Builders of 2U rack servers need a processor cooler with its own fan for boards with the LGA115x or LGA1200 socket. A passive block relies on the case fans, and many of these short cases have none strong enough. The case draws air in at the front and lets it out at the rear, and the cooler must send its warm air the same way. A technician fits it with one cross-head screwdriver, with no loose parts above the board. A worn fan must be replaceable by a standard one without lifting the cooler off the processor.

**What it mates with**
- Processor lid: 30 × 30 mm, 7.8 mm above the board.
- Board: 1.6 mm thick, with four 4.0 mm holes on a 75 mm square.
- Under the board: the socket's own steel plate, 51 mm wide and off centre, reaching up to 40.7 mm from the socket's centre. It may face either way.
- Power: a 12 V four-pin PWM fan header, within 110 mm of the socket's centre on any side.

| Target | Limit |
|---|---|
| Processor heat | 95 W |
| Lid temperature, with 35 °C air at the inlet | 65 °C at most |
| Height above the lid, under the 2U cover | 68 mm at most |
| Footprint above the board (its keep-out), lead apart | 95 × 95 mm at most |
| Depth below the board | 5 mm at most |
| Total force on the lid | 130 to 220 N |
| Mass, complete | 500 g at most |
| Structural plastics | UL 94 V-0 |
| Volume | 30,000 a year |
| Factory cost | US$15 at most |

The designer's answer:

**1. What the brief leaves for heat**

The lid may rise 30 K above the air at 95 W, so everything from lid to air may add up to 30/95 = 0.316 K/W. That is the hardest target, and it settles most of the layout. The force window comes next: 130 to 220 N over four screws is 33 to 55 N each.

**2. Blow along the board, not down at it**

A fan lying on top would use 25 mm of the 68 mm, about 10 mm above it to breathe, and 9.5 mm for a base. That leaves some 23 mm for fins, and the air would leave on all sides. An upright fan leaves room for a 49 mm stack and sends the air to the rear.

The fan is the standard 60 × 60 × 25 mm size, with holes on a 50 mm square. A 70 mm fan is taller than the limit. It would also not pass between the front mounting screws, whose 7.8 mm heads leave 75 − 7.8 = 67.2 mm.

**3. Carry the heat up in pipes**

The simpler choice is upright fins on a plain aluminium base. Air in a 1.4 mm gap takes about 7.5 × 0.027/0.0028 = 72 W/m²K. A 0.4 mm fin 60 mm tall then works at about 41% efficiency, and a level fin fed from both sides at about 75%.

The air also warms by some 12.6 K on its way, 6.3 K on average, which adds 0.07 K/W. Level fins of 0.14 m² then come to 1/(72 × 0.14 × 0.75) + 0.07 = 0.20 K/W. Upright ones, with 60/49 of the area, come to 1/(72 × 0.17 × 0.41) + 0.07 = 0.27. Adding 0.04 for 6 mm of aluminium over the lid and 0.03 for grease gives 0.34, with nothing yet allowed for sideways spread. Upright fins lose.

So three 6 mm copper heat pipes, bent to a U, lie under level fins. Their 30 mm straights are pressed to a D and touch the lid through the grease. This saves a copper plate and one joint, which serves the cost aim. The bends have a 12 mm radius, two diameters instead of the usual three, so that the legs stand upright below the lowest fin.

**4. Fins: aluminium, 28 plates**

The plates are 0.4 mm thick at 1.8 mm pitch: 27 × 1.8 + 0.4 = 49.0 mm. Their area is about 28 × 2 × 2,580 mm² = 0.14 m². Copper would add some 32 cm³ × 6.3 g/cm³ = 200 g to a cooler of about 400 g and break the mass limit.

The rear edge bows 9.5 mm back between the rear mounting screws, where there is room. The plates are pressed on the legs, not soldered, which also serves cost.

**5. Keep the air between the fins**

A 1 mm aluminium shroud closes the top and sides and carries the fan. It stands 0.3 mm from the fins on each side. The gap under its roof is 1.5 mm, close to the 1.4 mm between fins.

A 2 mm wall on the base rises to the lowest fin and stops air passing below the stack. I estimate 6.6 l/s in all, so the air warms by 95/(1.14 × 1,005 × 0.0066) = 12.6 K.

**6. A force that doesn't depend on the technician**

Stiff arms pulled down by plain screws would give 40 N for about 0.7 mm of bending in arm, backplate and board, or 57 N/mm. An error of 0.5 mm in the heights would then shift the total by 114 N, more than the 90 N window.

Springs make it tolerant. Wire of 1.2 mm, a mean diameter of 6.6 mm and seven active coils give 81,500 × 1.2⁴/(8 × 6.6³ × 7) = 10.5 N/mm. Each is fitted 1.5 mm short and drawn down 3 mm, until the screw's neck seats on a post. Less 0.7 mm of give, that is 3.8 × 10.5 = 40 N, or 160 N for four.

A clip under each foot keeps the screw captive.

**7. Brackets and backplate**

Two steel brackets, 1.5 mm thick, reach from ledges on the base to the screws. Where the 10 mm arm begins, bending is 40 × 15/(10 × 1.5²/6) = 160 MPa. Twist near the ledge raises this to an estimated 230 MPa, still to be tested. Soft sheet could yield at that, so the brackets are hardened C45.

Under the board, a 2 mm steel plate with a window clears the socket's own plate. Its four posts rise through the board holes. Their plain mouths take the screw tips, so the base rests on the lid before the threads engage.

**8. How each piece is made at 30,000 a year**

- Base: 6061 extrusion, sawn, milled, tapped and nickel-plated for solder. It needs one section along the pipes. A die-casting alloy would conduct less.
- Fins: 1050 aluminium from a progressive die; one outline, with collars and edge flanges that set the pitch.
- Shroud: 5052 from a progressive die; bend radius of one thickness, corner reliefs, drawn collars for threads.
- Brackets: progressive die, then hardened, tumbled and nickel-plated; bends of 1.5 thicknesses. One shape serves both sides.
- Springs: coiled with closed ends and nickel-plated.
- Backplate and its PET film: blanked to the same outline; the plate is zinc-plated.
- Posts: cold-headed, knurled, drilled, tapped and zinc-plated.
- Fan frame and impeller: moulded in glass-filled V-0 PBT. The frame needs four slides for its waist; the impeller needs none.
- Labels: die-cut PET film.
- Bought: heat pipes, fan motor with lead and plug, screws, clips, cable tie, grease.

**9. Order of assembly**

1. Solder the pipes into the base from below, on a flat plate in an oven.
2. Press the fins on one at a time, then skim 0.1 mm off base and pipes together. The pipes keep 0.3 mm of their 0.4 mm wall.
3. Slide in the brackets and screw them from below.
4. Lower the shroud and fit its four side screws.
5. Glue the motor into the frame, lay in and tie the lead, fit the impeller, balance, and label.
6. Screw the fan to the shroud.
7. Fit springs, mounting screws and clips.
8. Press the posts into the backplate and stick on the film.
9. Test, print the grease, and pack with the backplate.

**10. Check against the brief**

- Lid at 65 °C with 95 W: to be tested. The estimate is 0.20 fins + 0.08 pipes and collars + 0.03 grease = 0.31 K/W, or 64 °C at full fan speed. There is almost no margin. The sum feeds each fin along its whole depth, but the legs span only 22 mm of it, and the top four fins miss some legs. Work this out before release; above 0.316 K/W, a stronger fan is needed.
- Height: met, 66 mm of 68, plus 0.1 mm of grease.
- Footprint: met, 88 × 88 mm of 95 × 95 over the bracket feet.
- Below the board: met, 4.0 mm of 5 at post heads and screw tips.
- Force: met by calculation, 160 N; 189 N if nothing gave. A height error of 0.5 mm takes off up to 4 × 0.5 × 10.5 = 21 N, so the springs' loads must be held to 2 N each to stay above 130 N. At the screw's 4 mm stop the spring is 18 mm long, against 10.8 mm solid.
- Mass: met, about 0.4 kg of 0.5 with the backplate.
- V-0: met for frame and impeller.
- Air to the rear, one screwdriver, captive screws: met. The fan comes off forward after four screws, if a driver's length is free in front of it. The server builders have yet to confirm that room.
- Header reach: to be tested. The folded lead measures at least 197 mm; a header on the far side needs about 190 mm round the fan. If it falls short, order a longer lead.
- Volume: met by the choice of processes; even the 840,000 fins a year take one die 140 hours at 100 a minute.
- Cost: not costed; quotes must be summed against the US$15. Bare pipes on the lid, pressed fins and a shared bracket serve it.

Weak spots still open:

- The pipe maker has yet to agree to the tight bends; wider ones need a shorter straight and fewer fins.
- The filled pipe ends are necked, so the top four fins miss three of the six legs, and the topmost touches none.
- The backplate window clears the socket's plate by only 0.3 mm at its hinge end, and by nothing at the corners if these are square. Check this on a board before cutting the die; if they touch, tighten the window's 4 mm corners.
- The posts have 0.1 mm of play in the board holes, so their positions must be held closely. If plate and board can't hold that, thin the posts' 3.9 mm tips.
- The fan seals against the shroud without a gasket; add one if the heat test shows a leak.

design.py (build123d, millimetres) builds the pieces and their assembly, and ends with product, the parts list, where each made piece names the folder of its shop programs. Its other words: bodies: what moves as one, the first standing still; joins: how the copies of a body hold; joints: a tree, each at 0 in the pose drawn; stops: copies that meet at the end of a range; springs: their two ends; cables: drawn only; order: each copy with the way it comes from, and how far; show: about six seconds of the product at work; stands: false if it is held, hung or bolted down; mounted: what a wall, door or bench holds; beside: lies by the product; prop: only held or worked on; hosted: borne by the machine named in part_of; part_of: the larger machine; in_place: wound, tied or threaded where it sits; yearly: how many are made in a year; spec: the ratings, loads, sizes and flows of such a product; tools: tool points with their payload.

FILE: design.py
"""2U side-blow processor cooler: three direct-contact heat pipes, a shrouded fin stack, a 60 mm fan, four sprung screws, a backplate."""
from math import cos, radians, sin, sqrt, tan

from build123d import *


# Heights above the tips of the raised mounting screws. The processor's centre is x = y = 0.
CONTACT_Z, TOP_Z = 10.5, 76.5  # 66 over the lid, for a 2U case
STRAP_Z, FOOT_Z, FAN_Z = 15.5, 9.5, 46.5  # top of the brackets, top of their feet, the fan's axis
MOUNT_PITCH = 75  # LGA115x and LGA1200: four M3 on a square

# Shroud
SHEET, SHEET_R = 1, 1
SHROUD_W, SHROUD_FRONT, SHROUD_REAR, SHROUD_Z = 69, -15, 25, 16
BOW_W, BOW_APEX, BOW_R = 61, 16, 50  # the top's rear edge: two slopes, rounded where they meet
FLANGE_SEAM = 0.5  # between the top and the front flanges
RELIEF = 0.8  # the seam runs on round the corner as a bend relief
FLANGE_X, AIR_D = 19, 60  # the flanges' inner edges
COLLAR_H = 1.1  # drawn inward and tapped for the fan screws
SIDE_SCREW_Y, SIDE_SCREW_Z, SIDE_HOLE = (-10.5, 13.5), 18, 2.2

# Heat pipes
PIPE_D, PIPE_PITCH, PIPE_H = 6, 7.8, 64.5
PIPE_FLAT = 30  # straight across the whole lid; the bends begin beyond it
PIPE_R = 12  # two diameters, tighter than the usual three: the legs must stand upright under the lowest fin
PIPE_Z, PIPE_CORNER = 2, 0.9  # the straight comes pressed to a D with the round tube's girth: its axis over the contact face, its corners
SKIM = 0.1  # taken off base and pipes together, once they are soldered; the pipes' wall is 0.4
BLUNT_L, FILL_NECK, FILL_TAIL, TAIL_D = 2.5, 4, 4, 3  # one end is spun shut; the one that is filled through is necked and welded
SOLDER = 0.1  # the gap round a pipe in its groove; the solder fills the D's corners too, flush with the face
GROOVE_W, LEG_X = PIPE_D + 2 * SOLDER, PIPE_FLAT / 2 + PIPE_R
PIPE_SHIFT = sum(SIDE_SCREW_Y) / 2  # the legs rise between the shroud's screws
PIPE_Y = [PIPE_SHIFT + k * PIPE_PITCH for k in (-1, 0, 1)]
LEGS = [(side * LEG_X, y) for side in (-1, 1) for y in PIPE_Y]

# Fins
FIN_T, FIN_PITCH, FIN_COUNT, FIN_Z = 0.4, 1.8, 28, 25  # the gap under the shroud's roof is like one between fins
FIN_W, FIN_FRONT, FIN_GAP = 66.4, -13, 1
FIN_NOSE, FIN_CORNER = 19, -11.2  # the front corners stand back from the fan's screws
FIN_HOLE = PIPE_D - 0.08  # the collars: a press fit

# Brackets, hardened to carry the springs' load
STRAP_T, STRAP_X = 1.5, (27.5, 30.5)  # the inner edge clears the pipes' bends
EAR_X, EAR_Y, EAR_R = 8, (16.5, 24.5), 3  # the ears press on the base's ledges
STRAP_SCREW_X, STRAP_SCREW_Y, STRAP_THREAD = 12.5, 20.5, 3  # tapped in the ears
STRAP_R, STEP_ANGLE = 2.25, 75
ARM_W, ARM_ROOT, STEP_AT, ARM_END = 10, 41.5, 45, 59  # along the diagonal
FOOT_R, WAIST_R, FOOT_HOLE = 3, 2, 4.5

# Base
BASE_W, BASE_H = SHROUD_W - 2 * SHEET - 0.2, 9.5  # thick, to stay flat under the springs; it hides the pipes' bends from the fan's side
BASE_FRONT, BASE_HALF, BASE_CHAMFER, BASE_R = -13.2, 16, 2, 0.4
NOSE_H = 5.2  # closes the slit under the fan
LEDGE_Y, LEDGE_H = 25, STRAP_Z - STRAP_T - CONTACT_Z
BAFFLE_T, BAFFLE_H = 2, FIN_Z - CONTACT_Z  # the fins sit on it, and no air passes under them
PAD_W, REBATE = 42, STRAP_Z - CONTACT_Z + 0.3
SLOT_W = 6.4  # the slots that the legs rise through, clear of the lid
SLOT_X = (PIPE_FLAT + SLOT_W) / 2
STRAP_HOLE, STRAP_SINK, STRAP_SUNK = 3.4, 6.3, 0.3  # countersunk screws centre the brackets; their heads lie under the contact face
SIDE_THREAD, SIDE_THREAD_L, SIDE_DRILL, SIDE_DRILL_L = 2, 3.6, 1.6, 4.3

# Mounting screws and springs
TIP_D, TIP_L, SHOULDER_D, HEAD_D, HEAD_H = 3, 6, 5, 7.8, 3.7
NECK_D, TRAVEL = 4, 4  # the neck slides in the foot, until the shoulder meets it
DRAWN = 3  # where the neck's end seats on the backplate's post
LOAD = 40  # newtons a spring, once drawn; arm and backplate give 0.7 under it
CLIP_GROOVE, CLIP_D, CLIP_T = 3.2, 7, 0.6  # DIN 6799 3.2
CLIP_Z = FOOT_Z - STRAP_T - CLIP_T
SPRING_D, SPRING_WIRE, SPRING_COILS, SPRING_L, SPRING_FREE = 7.8, 1.2, 7, 22, 23.5
HEAD_Z = FOOT_Z + SPRING_L

# Backplate, from its underside. LGA115x: a board of 1.6 with holes of 4.0, the lid 7.8 over it
PLATE, PLATE_T, PLATE_R, FILM_T = (88, 96), 2, 6, 0.25
WINDOW, WINDOW_R = (56, 82), 4  # LGA115x: clears, either way round, the socket's own back plate, 51 wide and to 40.7 from the centre at its hinge end
POST_HEAD, POST_KNURL, POST_HOLE = (7, 1.75), 4.5, 4.4  # the head takes the pull, the knurl the torque
POST_TIP, POST_RISE = 3.9, 2  # through the board, and 0.4 proud of it
POST_STEP = (POST_KNURL - POST_TIP) / 2
POST_MOUTH = (3.1, 2.5)  # takes the raised screw's tip, so that the base lies on the lid before the threads start
PLATE_AT, PLATE_TURN = (-75, 80), 42

# Fan frame, from its rear face. Fan 60 x 25: holes on a square of 50.
FAN, FAN_L, FAN_PITCH, FAN_R = 60, 25, 50, 3.5
FAN_THREAD, FAN_HOLE, FAN_HOLE_END = 3, 4.3, 4.6  # cored from both faces
FLANGE_T, RIM, RECESS, BOSS_R, POST_D, FLAT_W = 4, 1.2, 2, 4.6, 6.6, 14
THROAT_R, THROAT_Z, INLET_R, OUTLET_R, RING_R, CONE_R = 28.5, 13, 30.5, 31.8, 29.9, 32.2
MARK_AT, MARK_D, MARK_H = (18.8, 27), 2.6, 0.3  # ejector marks in the corner recesses
DRAFT, ROOT_R = 1, 0.5
SEAT_D, SEAT_H, SEAT_WALL, SOCKET_D, SOCKET_H = 31, 3.2, 1.6, 13, 5.5
STRUT_W, STRUT_OFF = 2.4, 4
LEAD_STRUT_W, CHANNEL_W, CHANNEL_H, CHANNEL_X, PAD_X = 7.6, 5.2, 1.8, -7.5, -9.5  # the lead's way out
SLIT_W, SLIT_AT = 1.6, (-9.5, 2)  # the lead, with its plug on, is laid in sideways
GATE_X, GATE_D, DIMPLE_D, DIMPLE_H = 10, 3.4, 5.4, 0.4  # the sprues are cut off flush, under the labels
TIE_X, TIE_W, TIE_T, TIE_HEAD, TIE_SINK = -22, 2.5, 1, 4.4, 0.9  # a cable tie, sunk in the strut, squeezes the lead

# Impeller, at the same heights as the frame
HUB_D, HUB_Z, HUB_TOP, HUB_EDGE, LABEL_D, LABEL_T = 32, 5, 24, 2.4, 26, 0.15
BLADES, BLADE_D, BLADE_AT, BLADE_SWEEP, BLADE_SPAN = 7, 55.6, 98, 16, 45
BLADE_ROOT_Z, BLADE_TIP_Z = (19, 6.5), (22.2, 6.5)  # leading edge, trailing edge
BLADE_CAMBER, BLADE_EDGE, BLADE_T = 1.4, 1.3, 1.9  # measured along the axis
SHUT_DRAFT = 3  # where the mould's halves meet between the blades

# Fan motor
TUBE_D, TUBE_Z, SHAFT_D, BOARD_D, BOARD_T, STATOR_D, STATOR_Z = 10, (0.5, 20.5), 3, 26, 0.8, 22, (9, 18)
TUBE_GLUE, TUBE_LEAD, TUBE_SHOULDER = 0.1, 0.3, 12  # the tube slips into the frame's socket with epoxy, down to its shoulder
BOARD_Z = SOCKET_H + 0.8
CUP_D, CUP_Z, CUP_T, MAGNET_BORE, CUP_GRIP, LAND = 28, (8.5, 22.4), 0.6, 23, 0.1, 3
WIRE_D, WIRE_PITCH = 1.1, 1.2  # 26 AWG
LEAD_Y, LEAD_Z = (30, -12), (43, 32, 21, 10)  # the slack's folds; LGA115x: the header lies within 110 of the socket's centre, on any side
PLUG, PLUG_AT, PLUG_PITCH = (10.7, 12.8, 4.8), (-38.5, 12, 0), 2.54  # four-pin PWM fan header, Molex 47053
PLUG_PINS = [(1.5 - k) * PLUG_PITCH for k in range(4)]  # from pin 1, which is on the right, seen from the lead with the ribs up
PLUG_ROW = 2.8  # the pins lie this far from the plain face, which meets the header's tab if the plug is turned round
KEY_W, KEY_RIB = 5.6, (0.8, 1)  # two ribs flank that tab, which spans pins 1 to 3

# Bought screws: thread, length, and the head's diameter and height
PITCH = {2: 0.4, 3: 0.5}  # metric coarse
FAN_SCREW = (FAN_THREAD, 28, 6.9, 1.9)  # a stock truss head, a little lower than a pan head of this width
SIDE_SCREW, STRAP_SCREW = (SIDE_THREAD, 4, 3.6, 0.6), (STRAP_THREAD, 5, 5.5, 1.65)

# LGA115x processor
PACKAGE, PACKAGE_T, LID, LID_T, GREASE, GREASE_T = 37.5, 1.1, 30, 3.3, 28, 0.1

UP = (Align.CENTER, Align.CENTER, Align.MIN)
DOWN = (Align.CENTER, Align.CENTER, Align.MAX)


def lean(height):
    """What the moulds' draft takes over a height."""
    return height * tan(radians(DRAFT))


def polar(r, angle, z=0):
    return Vector(r * cos(radians(angle)), r * sin(radians(angle)), z)


def turned(*points):
    """A solid of revolution about z, from (radius, height) points."""
    with BuildPart() as body:
        with BuildSketch(Plane.XZ):
            Polygon(*points, align=None)
        revolve(axis=Axis.Z)
    return body.part


def rounded(corners):
    """A face from (x, y, radius) corners."""
    with BuildSketch() as outline:
        Polygon(*[(x, y) for x, y, _ in corners], align=None)
        for x, y, radius in corners:
            if radius:
                fillet(outline.vertices().sort_by_distance((x, y, 0))[0], radius)
    return outline.sketch


def grooves(stock=0):
    """Three U grooves (y, z), open to the pipes' full width."""
    with BuildSketch() as section:
        with Locations([(y, PIPE_Z - PIPE_D / 2) for y in PIPE_Y]):
            SlotCenterToCenter(PIPE_D, GROOVE_W - 2 * stock, rotation=90)
    return section.sketch


def base_section(stock=0):
    """The extruded section (y, z), with stock on the contact face and in the grooves."""
    baffle = BASE_HALF - BAFFLE_T
    top = [(LEDGE_Y, LEDGE_H), (BASE_HALF, LEDGE_H), (BASE_HALF, BAFFLE_H), (baffle, BAFFLE_H), (baffle, BASE_H), (BASE_FRONT + BASE_CHAMFER, BASE_H),
           (BASE_FRONT, BASE_H - BASE_CHAMFER), (BASE_FRONT, NOSE_H), (-BASE_HALF, NOSE_H), (-BASE_HALF, LEDGE_H), (-LEDGE_Y, LEDGE_H)]
    with BuildSketch() as section:
        add(rounded([(-LEDGE_Y, -stock, 0), (LEDGE_Y, -stock, 0), *[(y, z, BASE_R) for y, z in top]]))
        add(grooves(stock), mode=Mode.SUBTRACT)
    return section.sketch


def make_base():
    with BuildPart() as base:
        with BuildSketch(Plane.YZ):
            add(base_section())
        extrude(amount=BASE_W / 2, both=True)
        with Locations([(side * BASE_W / 2, 0) for side in (-1, 1)]):
            Box(BASE_W - PAD_W, BASE_W, REBATE, align=UP, mode=Mode.SUBTRACT)
        with BuildSketch():
            with Locations((0, PIPE_SHIFT)), GridLocations(SLOT_X + LEG_X, PIPE_PITCH, 2, len(PIPE_Y)):
                SlotCenterToCenter(LEG_X - SLOT_X, SLOT_W)
        extrude(amount=BASE_H, mode=Mode.SUBTRACT)
        with Locations(Plane.YX), GridLocations(2 * STRAP_SCREW_Y, 2 * STRAP_SCREW_X, 2, 2):
            CounterSinkHole(STRAP_HOLE / 2, STRAP_SINK / 2 + STRAP_SUNK, counter_sink_angle=90)
        for side in (-1, 1):
            with Locations([Plane((side * BASE_W / 2, y, SIDE_SCREW_Z - CONTACT_Z), z_dir=(side, 0, 0)) for y in SIDE_SCREW_Y]):
                Hole(SIDE_THREAD / 2, SIDE_THREAD_L)
                Hole(SIDE_DRILL / 2, SIDE_DRILL_L)
    return base.part


def make_heat_pipe():
    r, tail, knee, neck = PIPE_D / 2, TAIL_D / 2, PIPE_Z + PIPE_R, PIPE_H - FILL_TAIL
    with BuildPart() as pipe:
        with BuildSketch(Plane.YZ):  # the D
            add(rounded([(-r, -SKIM, PIPE_CORNER), (r, -SKIM, PIPE_CORNER), (r, PIPE_Z, 0), (-r, PIPE_Z, 0)]))
            with Locations((0, PIPE_Z)):
                Circle(r)
        extrude(amount=PIPE_FLAT / 2)
        with BuildSketch(Plane((LEG_X, 0, knee))):  # the bend; the D's corners really fade out along it
            Circle(r)
        revolve(axis=Axis((PIPE_FLAT / 2, 0, knee), (0, 1, 0)), revolution_arc=90)
        mirror(about=Plane.YZ)
        with Locations((-LEG_X, 0)):
            add(turned((0, knee), (r, knee), (r, PIPE_H - BLUNT_L), (tail, PIPE_H), (0, PIPE_H)))
        with Locations((LEG_X, 0)):
            add(turned((0, knee), (r, knee), (r, neck - FILL_NECK), (tail, neck), (tail, PIPE_H), (0, PIPE_H)))
        split(bisect_by=Plane.XY)  # flush with the base
    return pipe.part


def bow(rear):
    """The bowed rear edge of the shroud's top and of the fins, from right to left."""
    return [(BOW_W / 2, rear, 0), (0, rear + BOW_APEX, BOW_R), (-BOW_W / 2, rear, 0)]


def fin_outline():
    half, rear = FIN_W / 2, SHROUD_REAR - FIN_GAP
    right = [(FIN_NOSE, FIN_FRONT, 1), (FIN_NOSE + FIN_CORNER - FIN_FRONT, FIN_CORNER, 1), (half, FIN_CORNER, 0), (half, rear, 0)]
    return right + bow(rear) + [(-x, y, r) for x, y, r in reversed(right)]


def make_fin_stack():
    with BuildPart() as stack:
        with BuildSketch():
            add(rounded(fin_outline()))
        fin = extrude(amount=FIN_T, mode=Mode.PRIVATE)
        with Locations([(0, 0, k * FIN_PITCH) for k in range(FIN_COUNT)]):
            add(fin)
        with BuildSketch():  # zipper flanges and collars reach from plate to plate; the locks are left out
            with Locations([(side * (FIN_W - FIN_T) / 2, FIN_CORNER) for side in (-1, 1)]):
                Rectangle(FIN_T, SHROUD_REAR - FIN_GAP - FIN_CORNER, align=(Align.CENTER, Align.MIN))
            with Locations(LEGS):
                Circle(FIN_HOLE / 2 + FIN_T)
        extrude(amount=(FIN_COUNT - 1) * FIN_PITCH + FIN_T)
        with Locations(LEGS):
            Hole(FIN_HOLE / 2)
    return stack.part


def make_shroud():
    """About the processor's centre, with the outside of its top at z = 0."""
    half, height, corner, axis_z = SHROUD_W / 2, TOP_Z - SHROUD_Z, SHEET + SHEET_R, FAN_Z - TOP_Z
    front = Plane.XZ.offset(-SHROUD_FRONT)
    with BuildPart() as shroud:
        with BuildSketch(front):  # top and sides
            with Locations((0, -height)):
                RectangleRounded(SHROUD_W, 2 * height, corner)
                RectangleRounded(SHROUD_W - 2 * SHEET, 2 * (height - SHEET), SHEET_R, mode=Mode.SUBTRACT)
                Rectangle(SHROUD_W, height, align=(Align.CENTER, Align.MAX), mode=Mode.SUBTRACT)
        extrude(amount=SHROUD_FRONT - SHROUD_REAR)
        with BuildSketch():  # the bow
            add(rounded(bow(SHROUD_REAR)))
        extrude(amount=SHEET, dir=(0, 0, -1))
        with Locations((0, SHROUD_FRONT, -corner)):  # the sides end where their flanges begin
            Box(SHROUD_W, 2 * corner, height, align=DOWN, mode=Mode.SUBTRACT)
        with BuildSketch(Plane.XY.offset(-height)):  # the bends to the front flanges
            with Locations((0, SHROUD_FRONT + half)):
                RectangleRounded(SHROUD_W, SHROUD_W, corner)
                RectangleRounded(SHROUD_W - 2 * SHEET, SHROUD_W - 2 * SHEET, SHEET_R, mode=Mode.SUBTRACT)
            with Locations((0, SHROUD_FRONT)):
                Rectangle(SHROUD_W, 2 * corner, mode=Mode.INTERSECT)
            Rectangle(2 * (half - corner - RELIEF), SHROUD_W, mode=Mode.SUBTRACT)
        extrude(amount=height - corner - RELIEF)
        with BuildSketch(front):  # the front flanges
            with Locations((0, -height)):
                Rectangle(2 * (half - corner - RELIEF), height - SHEET - FLANGE_SEAM, align=(Align.CENTER, Align.MIN))
            with Locations((0, axis_z)):
                Rectangle(2 * FLANGE_X, 2 * height, mode=Mode.SUBTRACT)
                Circle(AIR_D / 2, mode=Mode.SUBTRACT)
        extrude(amount=-SHEET)
        with Locations(Plane((0, SHROUD_FRONT + corner, -corner - RELIEF / 2), z_dir=(1, 0, 0))):
            Hole(RELIEF / 2)  # the reliefs' round ends
        with Locations(Plane((0, SHROUD_FRONT, axis_z), x_dir=(1, 0, 0), z_dir=(0, -1, 0))):
            with GridLocations(FAN_PITCH, FAN_PITCH, 2, 2):
                Cylinder((FAN_THREAD + SHEET) / 2, SHEET + COLLAR_H, align=DOWN)
                Hole(FAN_THREAD / 2, SHEET + COLLAR_H)
        with Locations([Plane((0, y, SIDE_SCREW_Z - TOP_Z), z_dir=(1, 0, 0)) for y in SIDE_SCREW_Y]):
            Hole(SIDE_HOLE / 2)
    return shroud.part


def on_arm(along, across):
    """A point in plan, measured along and across the diagonal of a bracket's arm."""
    return (along + across) / sqrt(2), (along - across) / sqrt(2)


def strap_edges():
    """A bracket's inner edge, round the ear, and its outer edge: their corners, from the middle to the arm."""
    (inner, outer), (near, far), offset = STRAP_X, EAR_Y, ARM_W / sqrt(2)
    return [(inner, near, 2 * WAIST_R), (EAR_X, near, EAR_R), (EAR_X, far, EAR_R), (far - offset, far, WAIST_R)], [(outer, outer - offset, WAIST_R)]


def make_bracket():
    """The right-hand bracket, with its top at z = 0. The left-hand one is the same, turned round."""
    inner, outer = strap_edges()
    drop, mid = STRAP_Z - FOOT_Z, -STRAP_T / 2
    run = drop / 2 / tan(radians(STEP_ANGLE))
    diagonal = Plane((0, 0, 0), x_dir=(1, 1, 0), z_dir=(1, -1, 0))
    with BuildPart() as bracket:
        with BuildLine(diagonal) as path:
            FilletPolyline((ARM_ROOT, mid), (STEP_AT - run, mid), (STEP_AT + run, mid - drop), (ARM_END, mid - drop), radius=STRAP_R + STRAP_T / 2)
        with BuildSketch(Plane((*on_arm(ARM_ROOT, 0), mid), x_dir=(1, -1, 0), z_dir=(1, 1, 0))):
            Rectangle(ARM_W, STRAP_T)
        sweep(path=path.line)
        fillet(bracket.edges().filter_by(Axis.Z).group_by(Axis((0, 0, 0), (1, 1, 0)))[-1], FOOT_R)
        with BuildSketch():
            root = [(*on_arm(ARM_ROOT, side * ARM_W / 2), 0) for side in (1, -1)]
            add(rounded([*[(x, 0, 0) for x in STRAP_X], *outer, *root, *reversed(inner)]))
        extrude(amount=-STRAP_T)
        with Locations((MOUNT_PITCH / 2, MOUNT_PITCH / 2)):
            Hole(FOOT_HOLE / 2)
        with Locations((STRAP_SCREW_X, STRAP_SCREW_Y)):
            Hole(STRAP_THREAD / 2)
        mirror(about=Plane.XZ)
    return bracket.part


def make_spring():
    with BuildPart() as spring:  # the room that the coils take
        Cylinder(SPRING_D / 2, SPRING_L, align=UP)
        Hole(SPRING_D / 2 - SPRING_WIRE)
    return spring.part


def plate_outline():
    """Of the backplate and its film."""
    with BuildSketch() as outline:
        RectangleRounded(*PLATE, PLATE_R)
        RectangleRounded(*WINDOW, WINDOW_R, mode=Mode.SUBTRACT)
        with GridLocations(MOUNT_PITCH, MOUNT_PITCH, 2, 2):
            Circle(POST_HOLE / 2, mode=Mode.SUBTRACT)
    return outline.sketch


def make_backplate():
    with BuildPart() as plate:
        extrude(plate_outline(), PLATE_T)
    return plate.part


def make_insulator():
    with BuildPart() as film:
        extrude(plate_outline(), FILM_T)
    return film.part


def post_profile():
    """A post as headed (radius, height), with the backplate's underside at z = 0."""
    (head_d, head_h), top = POST_HEAD, PLATE_T + FILM_T + POST_RISE
    return [(0, -head_h), (head_d / 2, -head_h), (head_d / 2, 0), (POST_KNURL / 2, 0), (POST_KNURL / 2, PLATE_T - POST_STEP),
            (POST_TIP / 2, PLATE_T), (POST_TIP / 2, top), (0, top)]


def make_post():
    with BuildPart() as post:
        add(turned(*post_profile()))
        with Locations(post.faces().sort_by(Axis.Z)[-1]):
            CounterBoreHole(TIP_D / 2, POST_MOUTH[0] / 2, POST_MOUTH[1])
    return post.part


def frame_waist():
    """The room between the fan's flanges, which four diagonal slides form."""
    front, far = FAN_L - FLANGE_T, FAN * 0.75
    with BuildPart() as waist:
        add(turned((CONE_R, FLANGE_T), (far, FLANGE_T - lean(far - CONE_R)), (far, front + lean(far - RING_R)), (RING_R, front), (RING_R, THROAT_Z)))
        with BuildSketch():
            Rectangle(FAN, FLAT_W)
            Rectangle(FLAT_W, FAN)
            with PolarLocations(FAN_PITCH / sqrt(2), 4, 45):  # corner posts, webbed to the ring
                Circle(POST_D / 2)
                Trapezoid(POST_D + 2 * lean(POST_D + 2), POST_D + 2, 90 - DRAFT, rotation=-90, align=(Align.CENTER, Align.MAX))
        extrude(amount=FAN_L, mode=Mode.SUBTRACT)
    return waist.part


def frame_mouth(*flare):
    """The room at one face of the frame: a flare (radius, depth) inside the rim, and the corner recesses."""
    boss = FAN - FAN_PITCH + 2 * BOSS_R
    with BuildPart() as mouth:
        with BuildSketch():
            Rectangle(FAN - 2 * RIM, FAN - 2 * RIM)
            with GridLocations(FAN, FAN, 2, 2):  # the screws' bosses run into the corners
                RectangleRounded(boss, boss, BOSS_R, mode=Mode.SUBTRACT)
        extrude(amount=flare[-1][1], taper=DRAFT * 0.6)
        add(turned((0, 0), (FAN, 0), (FAN, RECESS), *flare, (0, flare[-1][1])), mode=Mode.INTERSECT)
    return mouth.part

def frame_web():
    """The motor's seat and its four struts, carried up to the throat. The wide strut takes the lead."""
    with BuildPart() as web:
        Cone(SEAT_D / 2, SEAT_D / 2 + lean(THROAT_Z), THROAT_Z, align=UP)
        for angle, width in ((0, STRUT_W), (90, STRUT_W), (180, LEAD_STRUT_W), (270, STRUT_W)):
            with BuildSketch(Plane.YZ.rotated((0, 0, angle))):
                with Locations((-STRUT_OFF, 0)):
                    Trapezoid(width, THROAT_Z, 90 + DRAFT, align=(Align.CENTER, Align.MIN))
            extrude(amount=FAN / 2)
    return web.part


def lead_channel():
    """Along the back of the wide strut, with a groove across it for the tie; it opens a window in the seat's floor."""
    with BuildPart() as channel:
        with Locations((CHANNEL_X, STRUT_OFF)):
            Box(FAN / 2, CHANNEL_W, CHANNEL_H, align=(Align.MAX, Align.CENTER, Align.MIN))
        with Locations((TIE_X, STRUT_OFF)):
            Box(TIE_W + 0.5, LEAD_STRUT_W + 2 * TIE_T, TIE_SINK, align=UP)
    return channel.part


def gate_dimple():
    """A ring sunk round a sprue's foot, which takes the burr of the cut."""
    return turned((GATE_D / 2, -DIMPLE_H), (DIMPLE_D / 2, -DIMPLE_H), (DIMPLE_D / 2, DIMPLE_H), (GATE_D / 2, DIMPLE_H))


def make_fan_frame():
    inlet = frame_mouth((INLET_R, RECESS), (THROAT_R, FLANGE_T))
    outlet = frame_mouth((OUTLET_R, RECESS), (THROAT_R, THROAT_Z)) - frame_web()
    screw_hole = turned((0, 0), (FAN_HOLE_END / 2, 0), (FAN_HOLE / 2, THROAT_Z), (FAN_HOLE_END / 2, FAN_L), (0, FAN_L))
    bore_z, dish = FAN_L - FLANGE_T, SEAT_D / 2 - SEAT_WALL
    with BuildPart() as frame:
        with BuildSketch():
            RectangleRounded(FAN, FAN, FAN_R)
        extrude(amount=FAN_L)
        add(frame_waist(), mode=Mode.SUBTRACT)
        add(outlet, mode=Mode.SUBTRACT)
        with Locations(Plane.XY.offset(FAN_L).rotated((180, 0, 0))):
            add(inlet, mode=Mode.SUBTRACT)
        add(turned((0, SEAT_WALL), (dish, SEAT_WALL), (dish + lean(SEAT_H), SEAT_H), (THROAT_R - lean(THROAT_Z - SEAT_H), SEAT_H),
                   (THROAT_R, THROAT_Z), (THROAT_R + lean(bore_z - THROAT_Z), bore_z), (THROAT_R + lean(bore_z - THROAT_Z), FAN_L), (0, FAN_L)), mode=Mode.SUBTRACT)
        Cone(SOCKET_D / 2 + lean(SOCKET_H), SOCKET_D / 2, SOCKET_H, align=UP)
        fillet(frame.edges().filter_by_position(Axis.Z, SEAT_WALL - 0.01, SEAT_WALL + 0.01).filter_by(GeomType.CIRCLE), ROOT_R)
        with Locations((0, 0, SOCKET_H)):
            CounterSinkHole((TUBE_D + TUBE_GLUE) / 2, (TUBE_D + TUBE_GLUE) / 2 + TUBE_LEAD, counter_sink_angle=60)
        with Locations((GATE_X, 0)):
            add(gate_dimple(), mode=Mode.SUBTRACT)
        with GridLocations(FAN_PITCH, FAN_PITCH, 2, 2):
            add(screw_hole, mode=Mode.SUBTRACT)
        with Locations([(a * x, b * y, FAN_L - RECESS) for x, y in (MARK_AT, MARK_AT[::-1]) for a in (-1, 1) for b in (-1, 1)]):
            Hole(MARK_D / 2, MARK_H)
        add(lead_channel(), mode=Mode.SUBTRACT)
        with Locations(Location(SLIT_AT, 45)):  # from the window out through the seat's rim
            Box(SEAT_D / 3, SLIT_W, SEAT_H, align=(Align.MAX, Align.CENTER, Align.MIN), mode=Mode.SUBTRACT)
    return frame.part


def blade_stations():
    """From leading to trailing edge: a blade's middle at root and tip, and its thickness."""
    for s in (0, 0.25, 0.5, 0.75, 1):
        belly, angle = 4 * s * (1 - s), BLADE_AT - s * BLADE_SPAN
        root_z, tip_z = (lead + s * (trail - lead) + belly * BLADE_CAMBER for lead, trail in (BLADE_ROOT_Z, BLADE_TIP_Z))
        root, tip = polar(HUB_D / 2, angle, root_z), polar(BLADE_D / 2, angle + BLADE_SWEEP, tip_z)
        overrun = (tip - root) * 0.08  # into the hub, and past the tip circle
        yield root - overrun, tip + overrun, BLADE_EDGE + belly * (BLADE_T - BLADE_EDGE)


def make_blade():
    with BuildPart() as blade:
        ribs = []
        for root, tip, thick in blade_stations():
            half = Vector(0, 0, thick / 2)
            ribs.append(Face(Wire.make_polygon([root - half, tip - half, tip + half, root + half])))
        loft(ribs)
        Cylinder(BLADE_D / 2, FAN_L, align=UP, rotation=(0, 0, 270), mode=Mode.INTERSECT)
    return blade.part


def behind_blade():
    """All that lies behind the middle of a blade, along the axis; it widens with draft at both edges and at the tip."""
    ribs, slope = [], tan(radians(SHUT_DRAFT))
    for (root, tip, _), way in zip(blade_stations(), (1, 0.5, 0, -0.5, -1)):
        down = Vector(root.Y - tip.Y, tip.X - root.X).normalized() * way * slope - Vector(0, 0, 1)
        inner, outer = root + down * root.Z, tip + down * tip.Z
        ribs.append(Face(Wire.make_polygon([inner, outer + (outer - inner).normalized() * slope * tip.Z, tip, root])))
    return loft(ribs)


def make_impeller():
    rim, height, seat, land_z = HUB_D / 2, HUB_TOP - HUB_Z, (CUP_D - CUP_GRIP) / 2, CUP_Z[1] - LAND
    blade = make_blade()
    pad = behind_blade() & turned((0, HUB_Z), (rim + 0.1, HUB_Z), (rim + 0.1 + lean(height), HUB_TOP), (0, HUB_TOP))  # draft the other way
    with BuildPart() as impeller:
        add(turned((0, HUB_Z), (rim, HUB_Z), (rim - lean(height), HUB_TOP), (0, HUB_TOP)))
        fillet(impeller.edges().sort_by(Axis.Z)[-1], HUB_EDGE)
        with PolarLocations(0, BLADES):
            add(blade)
            add(pad)
        # The land at the end centres the rotor cup; the glue in the taper holds and drives it
        add(turned((0, HUB_Z), (seat + lean(land_z - HUB_Z), HUB_Z), (seat, land_z), (seat, CUP_Z[1]), (0, CUP_Z[1])), mode=Mode.SUBTRACT)
        fillet(impeller.edges().filter_by(GeomType.CIRCLE).filter_by_position(Axis.Z, CUP_Z[1] - 0.01, CUP_Z[1] + 0.01).sort_by(SortBy.RADIUS)[0], ROOT_R)
        with Locations((0, 0, HUB_TOP)):
            add(gate_dimple(), mode=Mode.SUBTRACT)
    return impeller.part


def make_label():
    with BuildPart() as label:
        Cylinder(LABEL_D / 2, LABEL_T, align=UP)
    return label.part


# Bought parts

def make_motor_stator():
    """Bearing tube, driver board and wound core."""
    tube, board, core, bore = TUBE_D / 2, BOARD_D / 2, STATOR_D / 2, SHAFT_D / 2 + 0.03
    return turned((bore, TUBE_Z[0]), (tube, TUBE_Z[0]), (tube, SOCKET_H), (TUBE_SHOULDER / 2, SOCKET_H), (TUBE_SHOULDER / 2, BOARD_Z),
                  (board, BOARD_Z), (board, BOARD_Z + BOARD_T), (tube, BOARD_Z + BOARD_T),
                  (tube, STATOR_Z[0]), (core, STATOR_Z[0]), (core, STATOR_Z[1]), (tube, STATOR_Z[1]), (tube, TUBE_Z[1]), (bore, TUBE_Z[1]))


def make_motor_rotor():
    """Shaft, steel cup and magnet ring."""
    (rim, top), shaft, magnet = CUP_Z, SHAFT_D / 2, MAGNET_BORE / 2
    return turned((0, TUBE_Z[0]), (shaft, TUBE_Z[0]), (shaft, TUBE_Z[1]), (SHAFT_D, TUBE_Z[1]), (SHAFT_D, top - CUP_T), (magnet, top - CUP_T),
                  (magnet, rim), (CUP_D / 2, rim), (CUP_D / 2, top - CUP_T), (CUP_D / 2 - CUP_T, top), (0, top))


def cross_recess(span):
    with BuildPart() as recess:
        for plane in (Plane.XZ, Plane.YZ):
            with BuildSketch(plane):
                Polygon((-span / 2, 0), (-span / 8, -span / 2), (span / 8, -span / 2), (span / 2, 0), align=None)
            extrude(amount=span / 10, both=True)
        Cone(span / 16, span / 4, span / 2, align=DOWN)
    return recess.part


def make_pan_screw(d, length, head_d, head_h):
    with BuildPart() as screw:
        Cylinder(head_d / 2, head_h, align=UP)
        fillet(screw.edges().sort_by(Axis.Z)[-1], head_h * 0.7)
        Cylinder(d / 2, length, align=DOWN)
        chamfer(screw.edges().sort_by(Axis.Z)[0], d / 10)
        with Locations((0, 0, head_h)):
            add(cross_recess(head_d * 0.55), mode=Mode.SUBTRACT)
    return screw.part


def make_countersunk_screw(d, length, head_d, head_h):
    """ISO 7046, with the top of its head at z = 0."""
    land = head_h - (head_d - d) / 2
    with BuildPart() as screw:
        add(turned((0, 0), (head_d / 2, 0), (head_d / 2, -land), (d / 2, -head_h), (d / 2, -length), (0, -length)))
        chamfer(screw.edges().sort_by(Axis.Z)[0], d / 10)
        add(cross_recess(head_d * 0.55), mode=Mode.SUBTRACT)
    return screw.part


def make_cable_tie():
    """Drawn tight round the wide strut, with its head to one side."""
    with BuildPart() as tie:
        with BuildSketch(Plane.YZ):
            with Locations((0, TIE_SINK)):
                strut = Trapezoid(LEAD_STRUT_W + 2 * lean(TIE_SINK), SEAT_H - TIE_SINK, 90 + DRAFT, align=(Align.CENTER, Align.MIN))
            offset(amount=TIE_T)
            add(strut, mode=Mode.SUBTRACT)
        extrude(amount=TIE_W / 2, both=True)
        with Locations((0, (LEAD_STRUT_W + TIE_T) / 2, TIE_SINK - TIE_T)):
            Box(TIE_HEAD, TIE_HEAD, SEAT_H - TIE_SINK + 2 * TIE_T, align=(Align.CENTER, Align.MIN, Align.MIN))
    return tie.part


def make_clip():
    with BuildPart() as clip:
        Cylinder(CLIP_D / 2, CLIP_T, align=UP)
        Hole(CLIP_GROOVE / 2)
        Box(CLIP_D, CLIP_GROOVE * 0.85, CLIP_T, align=(Align.MIN, Align.CENTER, Align.MIN), mode=Mode.SUBTRACT)
    return clip.part


def make_mounting_screw():
    tip, neck, shoulder, groove = TIP_D / 2, NECK_D / 2, SHOULDER_D / 2, CLIP_GROOVE / 2
    groove_top, step, top = CLIP_Z + CLIP_T + 0.05, FOOT_Z + TRAVEL, HEAD_Z + HEAD_H
    with BuildPart() as screw:
        add(turned((0, 0), (tip - 0.7, 0), (tip, 0.8), (tip, TIP_L), (neck, TIP_L), (neck, CLIP_Z), (groove, CLIP_Z), (groove, groove_top),
                   (neck, groove_top), (neck, step), (shoulder, step), (shoulder, HEAD_Z), (HEAD_D / 2, HEAD_Z), (HEAD_D / 2, top), (0, top)))
        fillet(screw.edges().sort_by(Axis.Z)[-1], 0.8)
        with Locations((0, 0, top)):
            add(cross_recess(HEAD_D * 0.55), mode=Mode.SUBTRACT)
    return screw.part


def make_plug():
    width, length, height = PLUG
    with BuildPart() as plug:
        Box(width, length, height, align=UP)
        with Locations((PLUG_PINS[1], 0, height)), GridLocations(KEY_W + KEY_RIB[0], 0, 2, 1):  # keying ribs
            Box(KEY_RIB[0], length, KEY_RIB[1], align=UP)
        with Locations([(x, length / 2, PLUG_ROW) for x in PLUG_PINS]):
            Box(1.2, length, 1.2, mode=Mode.SUBTRACT)
    return plug.part


def make_processor():
    with BuildPart() as processor:
        with BuildSketch():
            RectangleRounded(LID, LID, 2)
        extrude(amount=-LID_T)
        with Locations((0, 0, -LID_T)):
            Box(PACKAGE, PACKAGE, PACKAGE_T, align=DOWN)
    return processor.part


def make_grease():
    with BuildPart() as grease:
        Box(GREASE, GREASE, GREASE_T, align=DOWN)
    return grease.part


FAN_PLACE = Location((0, SHROUD_FRONT, FAN_Z), (90, 0, 0))
FAN_CORNERS = [FAN_PLACE * Pos(x * FAN_PITCH / 2, y * FAN_PITCH / 2) for x in (-1, 1) for y in (-1, 1)]
MOUNTS = [(x * MOUNT_PITCH / 2, y * MOUNT_PITCH / 2) for x, y in ((-1, -1), (1, -1), (1, 1), (-1, 1))]
PLATE_PLACE = Location((*PLATE_AT, POST_HEAD[1]), (0, 0, PLATE_TURN))

if __name__ == "__main__":
    pipe, bracket, spring, label, mounting_screw = make_heat_pipe(), make_bracket(), make_spring(), make_label(), make_mounting_screw()
    fan_screw, side_screw, strap_screw = make_pan_screw(*FAN_SCREW), make_pan_screw(*SIDE_SCREW), make_countersunk_screw(*STRAP_SCREW)
    clip, post = make_clip(), make_post()
    assembly = Compound(children=[
        Pos(0, 0, CONTACT_Z) * make_base(),  # Base-1
        *[Location((0, y, CONTACT_Z), (0, 0, 180 * k)) * pipe for k, y in enumerate(PIPE_Y)],  # Heat pipe
        Pos(0, 0, FIN_Z) * make_fin_stack(),  # Fin stack-1
        Pos(0, 0, TOP_Z) * make_shroud(),  # Shroud-1
        *[Location((side * SHROUD_W / 2, y, SIDE_SCREW_Z), (0, side * 90, 0)) * side_screw for side in (1, -1) for y in SIDE_SCREW_Y],  # Shroud screw
        *[Location((0, 0, STRAP_Z), (0, 0, angle)) * bracket for angle in (0, 180)],  # Bracket
        *[Location((x * STRAP_SCREW_X, y * STRAP_SCREW_Y, CONTACT_Z + STRAP_SUNK), (180, 0, 0)) * strap_screw for x in (1, -1) for y in (1, -1)],  # Bracket screw
        *[Pos(x, y, 0) * mounting_screw for x, y in MOUNTS],  # Mounting screw
        *[Pos(x, y, FOOT_Z) * spring for x, y in MOUNTS],  # Spring
        *[Location((x, y, CLIP_Z), (0, 0, 0 if x < 0 else 180)) * clip for x, y in MOUNTS],  # Clip
        FAN_PLACE * make_fan_frame(),  # Fan frame-1
        FAN_PLACE * make_motor_stator(),  # Fan motor stator-1
        FAN_PLACE * make_motor_rotor(),  # Fan motor rotor-1
        FAN_PLACE * make_impeller(),  # Impeller-1
        *[FAN_PLACE * Pos(0, 0, z) * label for z in (HUB_TOP, -LABEL_T)],  # Label
        FAN_PLACE * Pos(TIE_X, STRUT_OFF) * make_cable_tie(),  # Cable tie-1
        *[place * Pos(0, 0, FAN_L) * fan_screw for place in FAN_CORNERS],  # Fan screw
        Pos(PLUG_AT) * make_plug(),  # Fan plug-1
        Pos(0, 0, CONTACT_Z) * make_grease(),  # Thermal grease-1
        Pos(0, 0, CONTACT_Z - GREASE_T) * make_processor(),  # Processor-1
        PLATE_PLACE * make_backplate(),  # Backplate-1
        PLATE_PLACE * Pos(0, 0, PLATE_T) * make_insulator(),  # Insulator-1
        *[PLATE_PLACE * Pos(x, y) * post for x, y in MOUNTS],  # Post
    ])


def copies(name, numbers=(1, 2, 3, 4)):
    return [f"{name}-{n}" for n in numbers]


def thread(d, start, end, male=True):
    return {"male": male, "d": d, "pitch": PITCH[d], "from": [0, 0, start], "to": [0, 0, end]}


def lead_wire(k, colour):
    """From the driver board through the seat's window, along the wide strut, and in slack folds down to the plug."""
    z, y = FAN_Z + STRUT_OFF + (k - 1.5) * WIRE_PITCH, SHROUD_FRONT - CHANNEL_H + WIRE_D / 2
    pin_x, plug_y = PLUG_AT[0] + PLUG_PINS[k], PLUG_AT[1] - PLUG[1] / 2
    return {"d": WIRE_D, "finish": f"{colour} plastic", "through": [
        ["sink", [PAD_X, SHROUD_FRONT - BOARD_Z, z], [0, 1, 0]],
        ["sink", [PAD_X - 3, y, z], [-1, 0, 0]],
        ["sink", [-SHROUD_W / 2, y, z], [-1, 0, 0]],
        ["sink", [pin_x - 2, 0, z], [0, 1, 0]],
        *[["sink", [pin_x - 2, LEAD_Y[n % 2], fold], [0, 0, -1]] for n, fold in enumerate(LEAD_Z)],
        ["sink", [pin_x, plug_y, PLUG_ROW], [0, 1, 0]]]}


# Flow and pressure are those of the whole fan, with its frame and impeller
MOTOR = "fan motor 60 x 25, 12 V 3 W, 5000 rpm PWM, two ball bearings in a brass tube, 27.9 CFM 47 Pa"
FEET = [(n, f"screw {n}", (x, y), "Bracket-1" if x > 0 else "Bracket-2") for n, (x, y) in enumerate(MOUNTS, 1)]
product = {
    "name": "2U server CPU cooler",
    "yearly": 30000,
    "part_of": "server board",
    "stands": False,
    "mounted": ["Processor-1"],
    "beside": ["Backplate-1", "Insulator-1", *copies("Post")],  # the installer puts it under the board, where its posts take the mounting screws
    "pieces": {
        "Base": {"folder": "base", "material": "aluminium 6061-T6", "finish": "nickel"},
        "Fin stack": {"folder": "fin_stack", "material": "aluminium 1050-H14", "finish": "aluminium"},
        "Shroud": {"folder": "shroud", "material": "aluminium 5052-H32", "finish": "aluminium"},
        "Bracket": {"folder": "bracket", "material": "steel C45", "finish": "nickel"},
        "Spring": {"folder": "spring", "material": "spring steel", "finish": "nickel"},
        "Fan frame": {"folder": "fan_frame", "material": "PBT-GF30 V0", "finish": "black plastic"},
        "Impeller": {"folder": "impeller", "material": "PBT-GF30 V0", "finish": "black plastic"},
        "Label": {"folder": "label", "material": "PET", "finish": "black plastic"},
        "Backplate": {"folder": "backplate", "material": "steel DC01", "finish": "zinc steel"},
        "Insulator": {"folder": "insulator", "material": "PET", "finish": "black plastic"},
        "Post": {"folder": "post", "material": "cold-heading steel C10C", "finish": "zinc steel"},
        "Heat pipe": {"bought": "heat pipe 6 x 169, wall 0.4, sintered wick, U-bent, its straight pressed to a D", "material": "copper", "finish": "copper", "grams": 17},
        "Fan motor stator": {"bought": MOTOR, "finish": "copper", "grams": 22},
        "Fan motor rotor": {"bought": MOTOR, "finish": "zinc steel", "grams": 18},
        "Fan plug": {"bought": "four-pin PWM plug, 2.54 pitch", "material": "PA6", "finish": "white plastic", "grams": 1},
        "Mounting screw": {"bought": "captive shoulder screw M3, 35 long, cross recess", "material": "steel", "finish": "nickel", "hosted": True, "threads": [thread(TIP_D, TIP_L, 0)]},
        "Clip": {"bought": "DIN6799 3.2", "finish": "nickel"},
        "Fan screw": {"bought": "cross truss head screw M3 x 28", "material": "steel", "finish": "nickel", "threads": [thread(FAN_THREAD, 0, -FAN_SCREW[1])]},
        "Cable tie": {"bought": "cable tie 2.5 x 100, cut short", "material": "PA6", "finish": "black plastic", "grams": 0.1},
        "Shroud screw": {"bought": "cross wafer head screw M2 x 4", "material": "steel", "finish": "nickel", "threads": [thread(SIDE_THREAD, 0, -SIDE_SCREW[1])]},
        "Bracket screw": {"bought": "cross countersunk screw M3 x 5", "material": "steel", "finish": "nickel", "threads": [thread(STRAP_THREAD, -STRAP_SCREW[3], -STRAP_SCREW[1])]},
        "Thermal grease": {"bought": "thermal grease pad 28 x 28 x 0.1, 5 W/mK", "material": "silicone", "finish": "grey plastic", "grams": 0.2},
        "Processor": {"bought": "LGA1151 processor chip 95 W", "material": "copper", "finish": "nickel", "grams": 28, "prop": True},
    },
    "bodies": {
        "sink": ["Base-1"],
        "rotor": ["Fan motor rotor-1", "Impeller-1", "Label-1"],
        **{name: [f"Mounting screw-{n}", f"Clip-{n}"] for n, name, _, _ in FEET},
    },
    "joins": [
        *[[pipe, "Base-1", "solder"] for pipe in copies("Heat pipe", (1, 2, 3))],  # low-melting paste, in an oven
        *[[pipe, "Fin stack-1", "press"] for pipe in copies("Heat pipe", (1, 2, 3))],
        # Thread-locked
        *[[screw, "Base-1", "glue"] for screw in copies("Shroud screw")],
        *[[screw, "Shroud-1", "glue"] for screw in copies("Fan screw")],
        *[[f"Bracket screw-{n}", f"Bracket-{(n + 1) // 2}", "glue"] for n in (1, 2, 3, 4)],
        *[[post, "Backplate-1", "press"] for post in copies("Post")],
        ["Insulator-1", "Backplate-1", "glue"],
        ["Fan motor stator-1", "Fan frame-1", "glue"],
        ["Cable tie-1", "Fan frame-1", "tie"],
        ["Fan motor rotor-1", "Impeller-1", "press"],
        ["Fan motor rotor-1", "Impeller-1", "glue"],
        ["Label-1", "Impeller-1", "glue"],
        ["Label-2", "Fan frame-1", "glue"],
        ["Thermal grease-1", "Base-1", "glue"],  # a printed paste, which only clings
        ["Thermal grease-1", "Processor-1", "rests"],  # the springs press it on the lid
    ],
    "joints": [
        {"name": "fan", "type": "hinge", "on": "sink", "moves": "rotor", "at": [0, SHROUD_FRONT - FAN_L / 2, FAN_Z], "axis": [0, -1, 0]},
        # Each screw also turns, and its thread in the backplate's post draws it down and holds it there
        *[{"name": name, "type": "slide", "on": "sink", "moves": name, "at": [x, y, FOOT_Z], "axis": [0, 0, -1], "range": [0, TRAVEL]} for _, name, (x, y), _ in FEET],
    ],
    "stops": [{"joint": name, "at": at, "between": [f"{piece}-{n}", bracket]} for n, name, (x, y), bracket in FEET for at, piece in ((0, "Clip"), (TRAVEL, "Mounting screw"))],
    "springs": [{"copy": f"Spring-{n}", "from": ["sink", [x, y, FOOT_Z]], "to": [name, [x, y, HEAD_Z]]} for n, name, (x, y), _ in FEET],
    "cables": [lead_wire(k, colour) for k, colour in enumerate(("black", "yellow", "green", "blue"))],  # ground, 12 V, speed, PWM

    "order": [
        {"put": ["Base-1"]},
        # The middle pipe is turned round, so that each side has a blunt end that reaches the top fins.
        # In the oven, the base and the pipes' flats lie on one plate.
        {"put": copies("Heat pipe", (1, 2, 3)), "from": [0, 0, -1], "travel": 70},
        # A jig cradles the bends, and the fins go on one a stroke: the first down to the baffle, each next until it locks
        # into the one below. The contact face is skimmed after that. The strokes stand as one step
        {"put": ["Fin stack-1"], "from": [0, 0, 1], "travel": 55},
        {"put": ["Bracket-1"], "from": [1, 0, 0], "travel": 30},
        {"put": ["Bracket-2"], "from": [-1, 0, 0], "travel": 30},
        {"put": copies("Bracket screw"), "from": [0, 0, -1], "travel": 15},
        {"put": ["Shroud-1"], "from": [0, 0, 1], "travel": 65},
        {"put": copies("Shroud screw", (1, 2)), "from": [1, 0, 0], "travel": 15},
        {"put": copies("Shroud screw", (3, 4)), "from": [-1, 0, 0], "travel": 15},
        {"group": "fan", "steps": [
            {"put": ["Fan frame-1"]},
            {"put": ["Fan motor stator-1", "Fan motor rotor-1"], "from": [0, -1, 0], "travel": 30},
            {"put": ["Cable tie-1"], "in_place": "tied"},
            {"put": ["Impeller-1"], "from": [0, -1, 0], "travel": 25},  # the rotor is balanced with putty inside the hub's rim
            {"put": ["Label-1"], "from": [0, -1, 0], "travel": 10},
            {"put": ["Label-2"], "from": [0, 1, 0], "travel": 10}]},
        {"put": ["@fan"], "from": [0, -1, 0], "travel": 35},
        {"put": copies("Fan screw"), "from": [0, -1, 0], "travel": 35},
        {"put": ["Fan plug-1"], "from": [-1, 0, 0], "travel": 15},  # it comes crimped to the motor's lead
        {"put": copies("Spring"), "from": [0, 0, 1], "travel": 70},
        {"put": copies("Mounting screw"), "from": [0, 0, 1], "travel": 80},
        {"put": copies("Clip", (1, 4)), "from": [-1, 0, 0], "travel": 12},
        {"put": copies("Clip", (2, 3)), "from": [1, 0, 0], "travel": 12},
        {"group": "backplate", "steps": [
            {"put": ["Backplate-1"]},
            {"put": copies("Post"), "from": [0, 0, -1], "travel": 10},
            {"put": ["Insulator-1"], "from": [0, 0, 1], "travel": 10}]},
        {"put": ["@backplate"], "from": [0, 0, 1], "travel": 10},
        {"put": ["Thermal grease-1"], "from": [0, 0, -1], "travel": 12},
        {"put": ["Processor-1"], "from": [0, 0, -1], "travel": 12},  # the user sets the cooler down on it
    ],
    "show": [
        {"move": {"screw 1": DRAWN, "screw 3": DRAWN}, "seconds": 1},
        {"move": {"screw 2": DRAWN, "screw 4": DRAWN}, "seconds": 1},
        {"move": {"fan": 1800}, "seconds": 4, "steady": True},
    ],
    "spec": {
        "size": [88, 88, None], "volts": 12, "watts": 3,
        "mates": [["Fan frame-1", "fan 60"], ["Shroud-1", "fan 60 seat"], ["Bracket-1", "holes 75"], ["Bracket-2", "holes 75"], ["Backplate-1", "holes 75"]],
        "swap": {"pull": [0, 0, 1], "grip": "Shroud-1", "tools": True, "undo": copies("Mounting screw")},  # the fan is unplugged too
        "loads": [{"on": bracket, "newtons": LOAD, "way": [0, 0, -1], "at": [x, y, FOOT_Z]} for _, _, (x, y), bracket in FEET],
        "air": {"in": [0, -1, 0], "watts": 95, "rise": 15},
    },
}
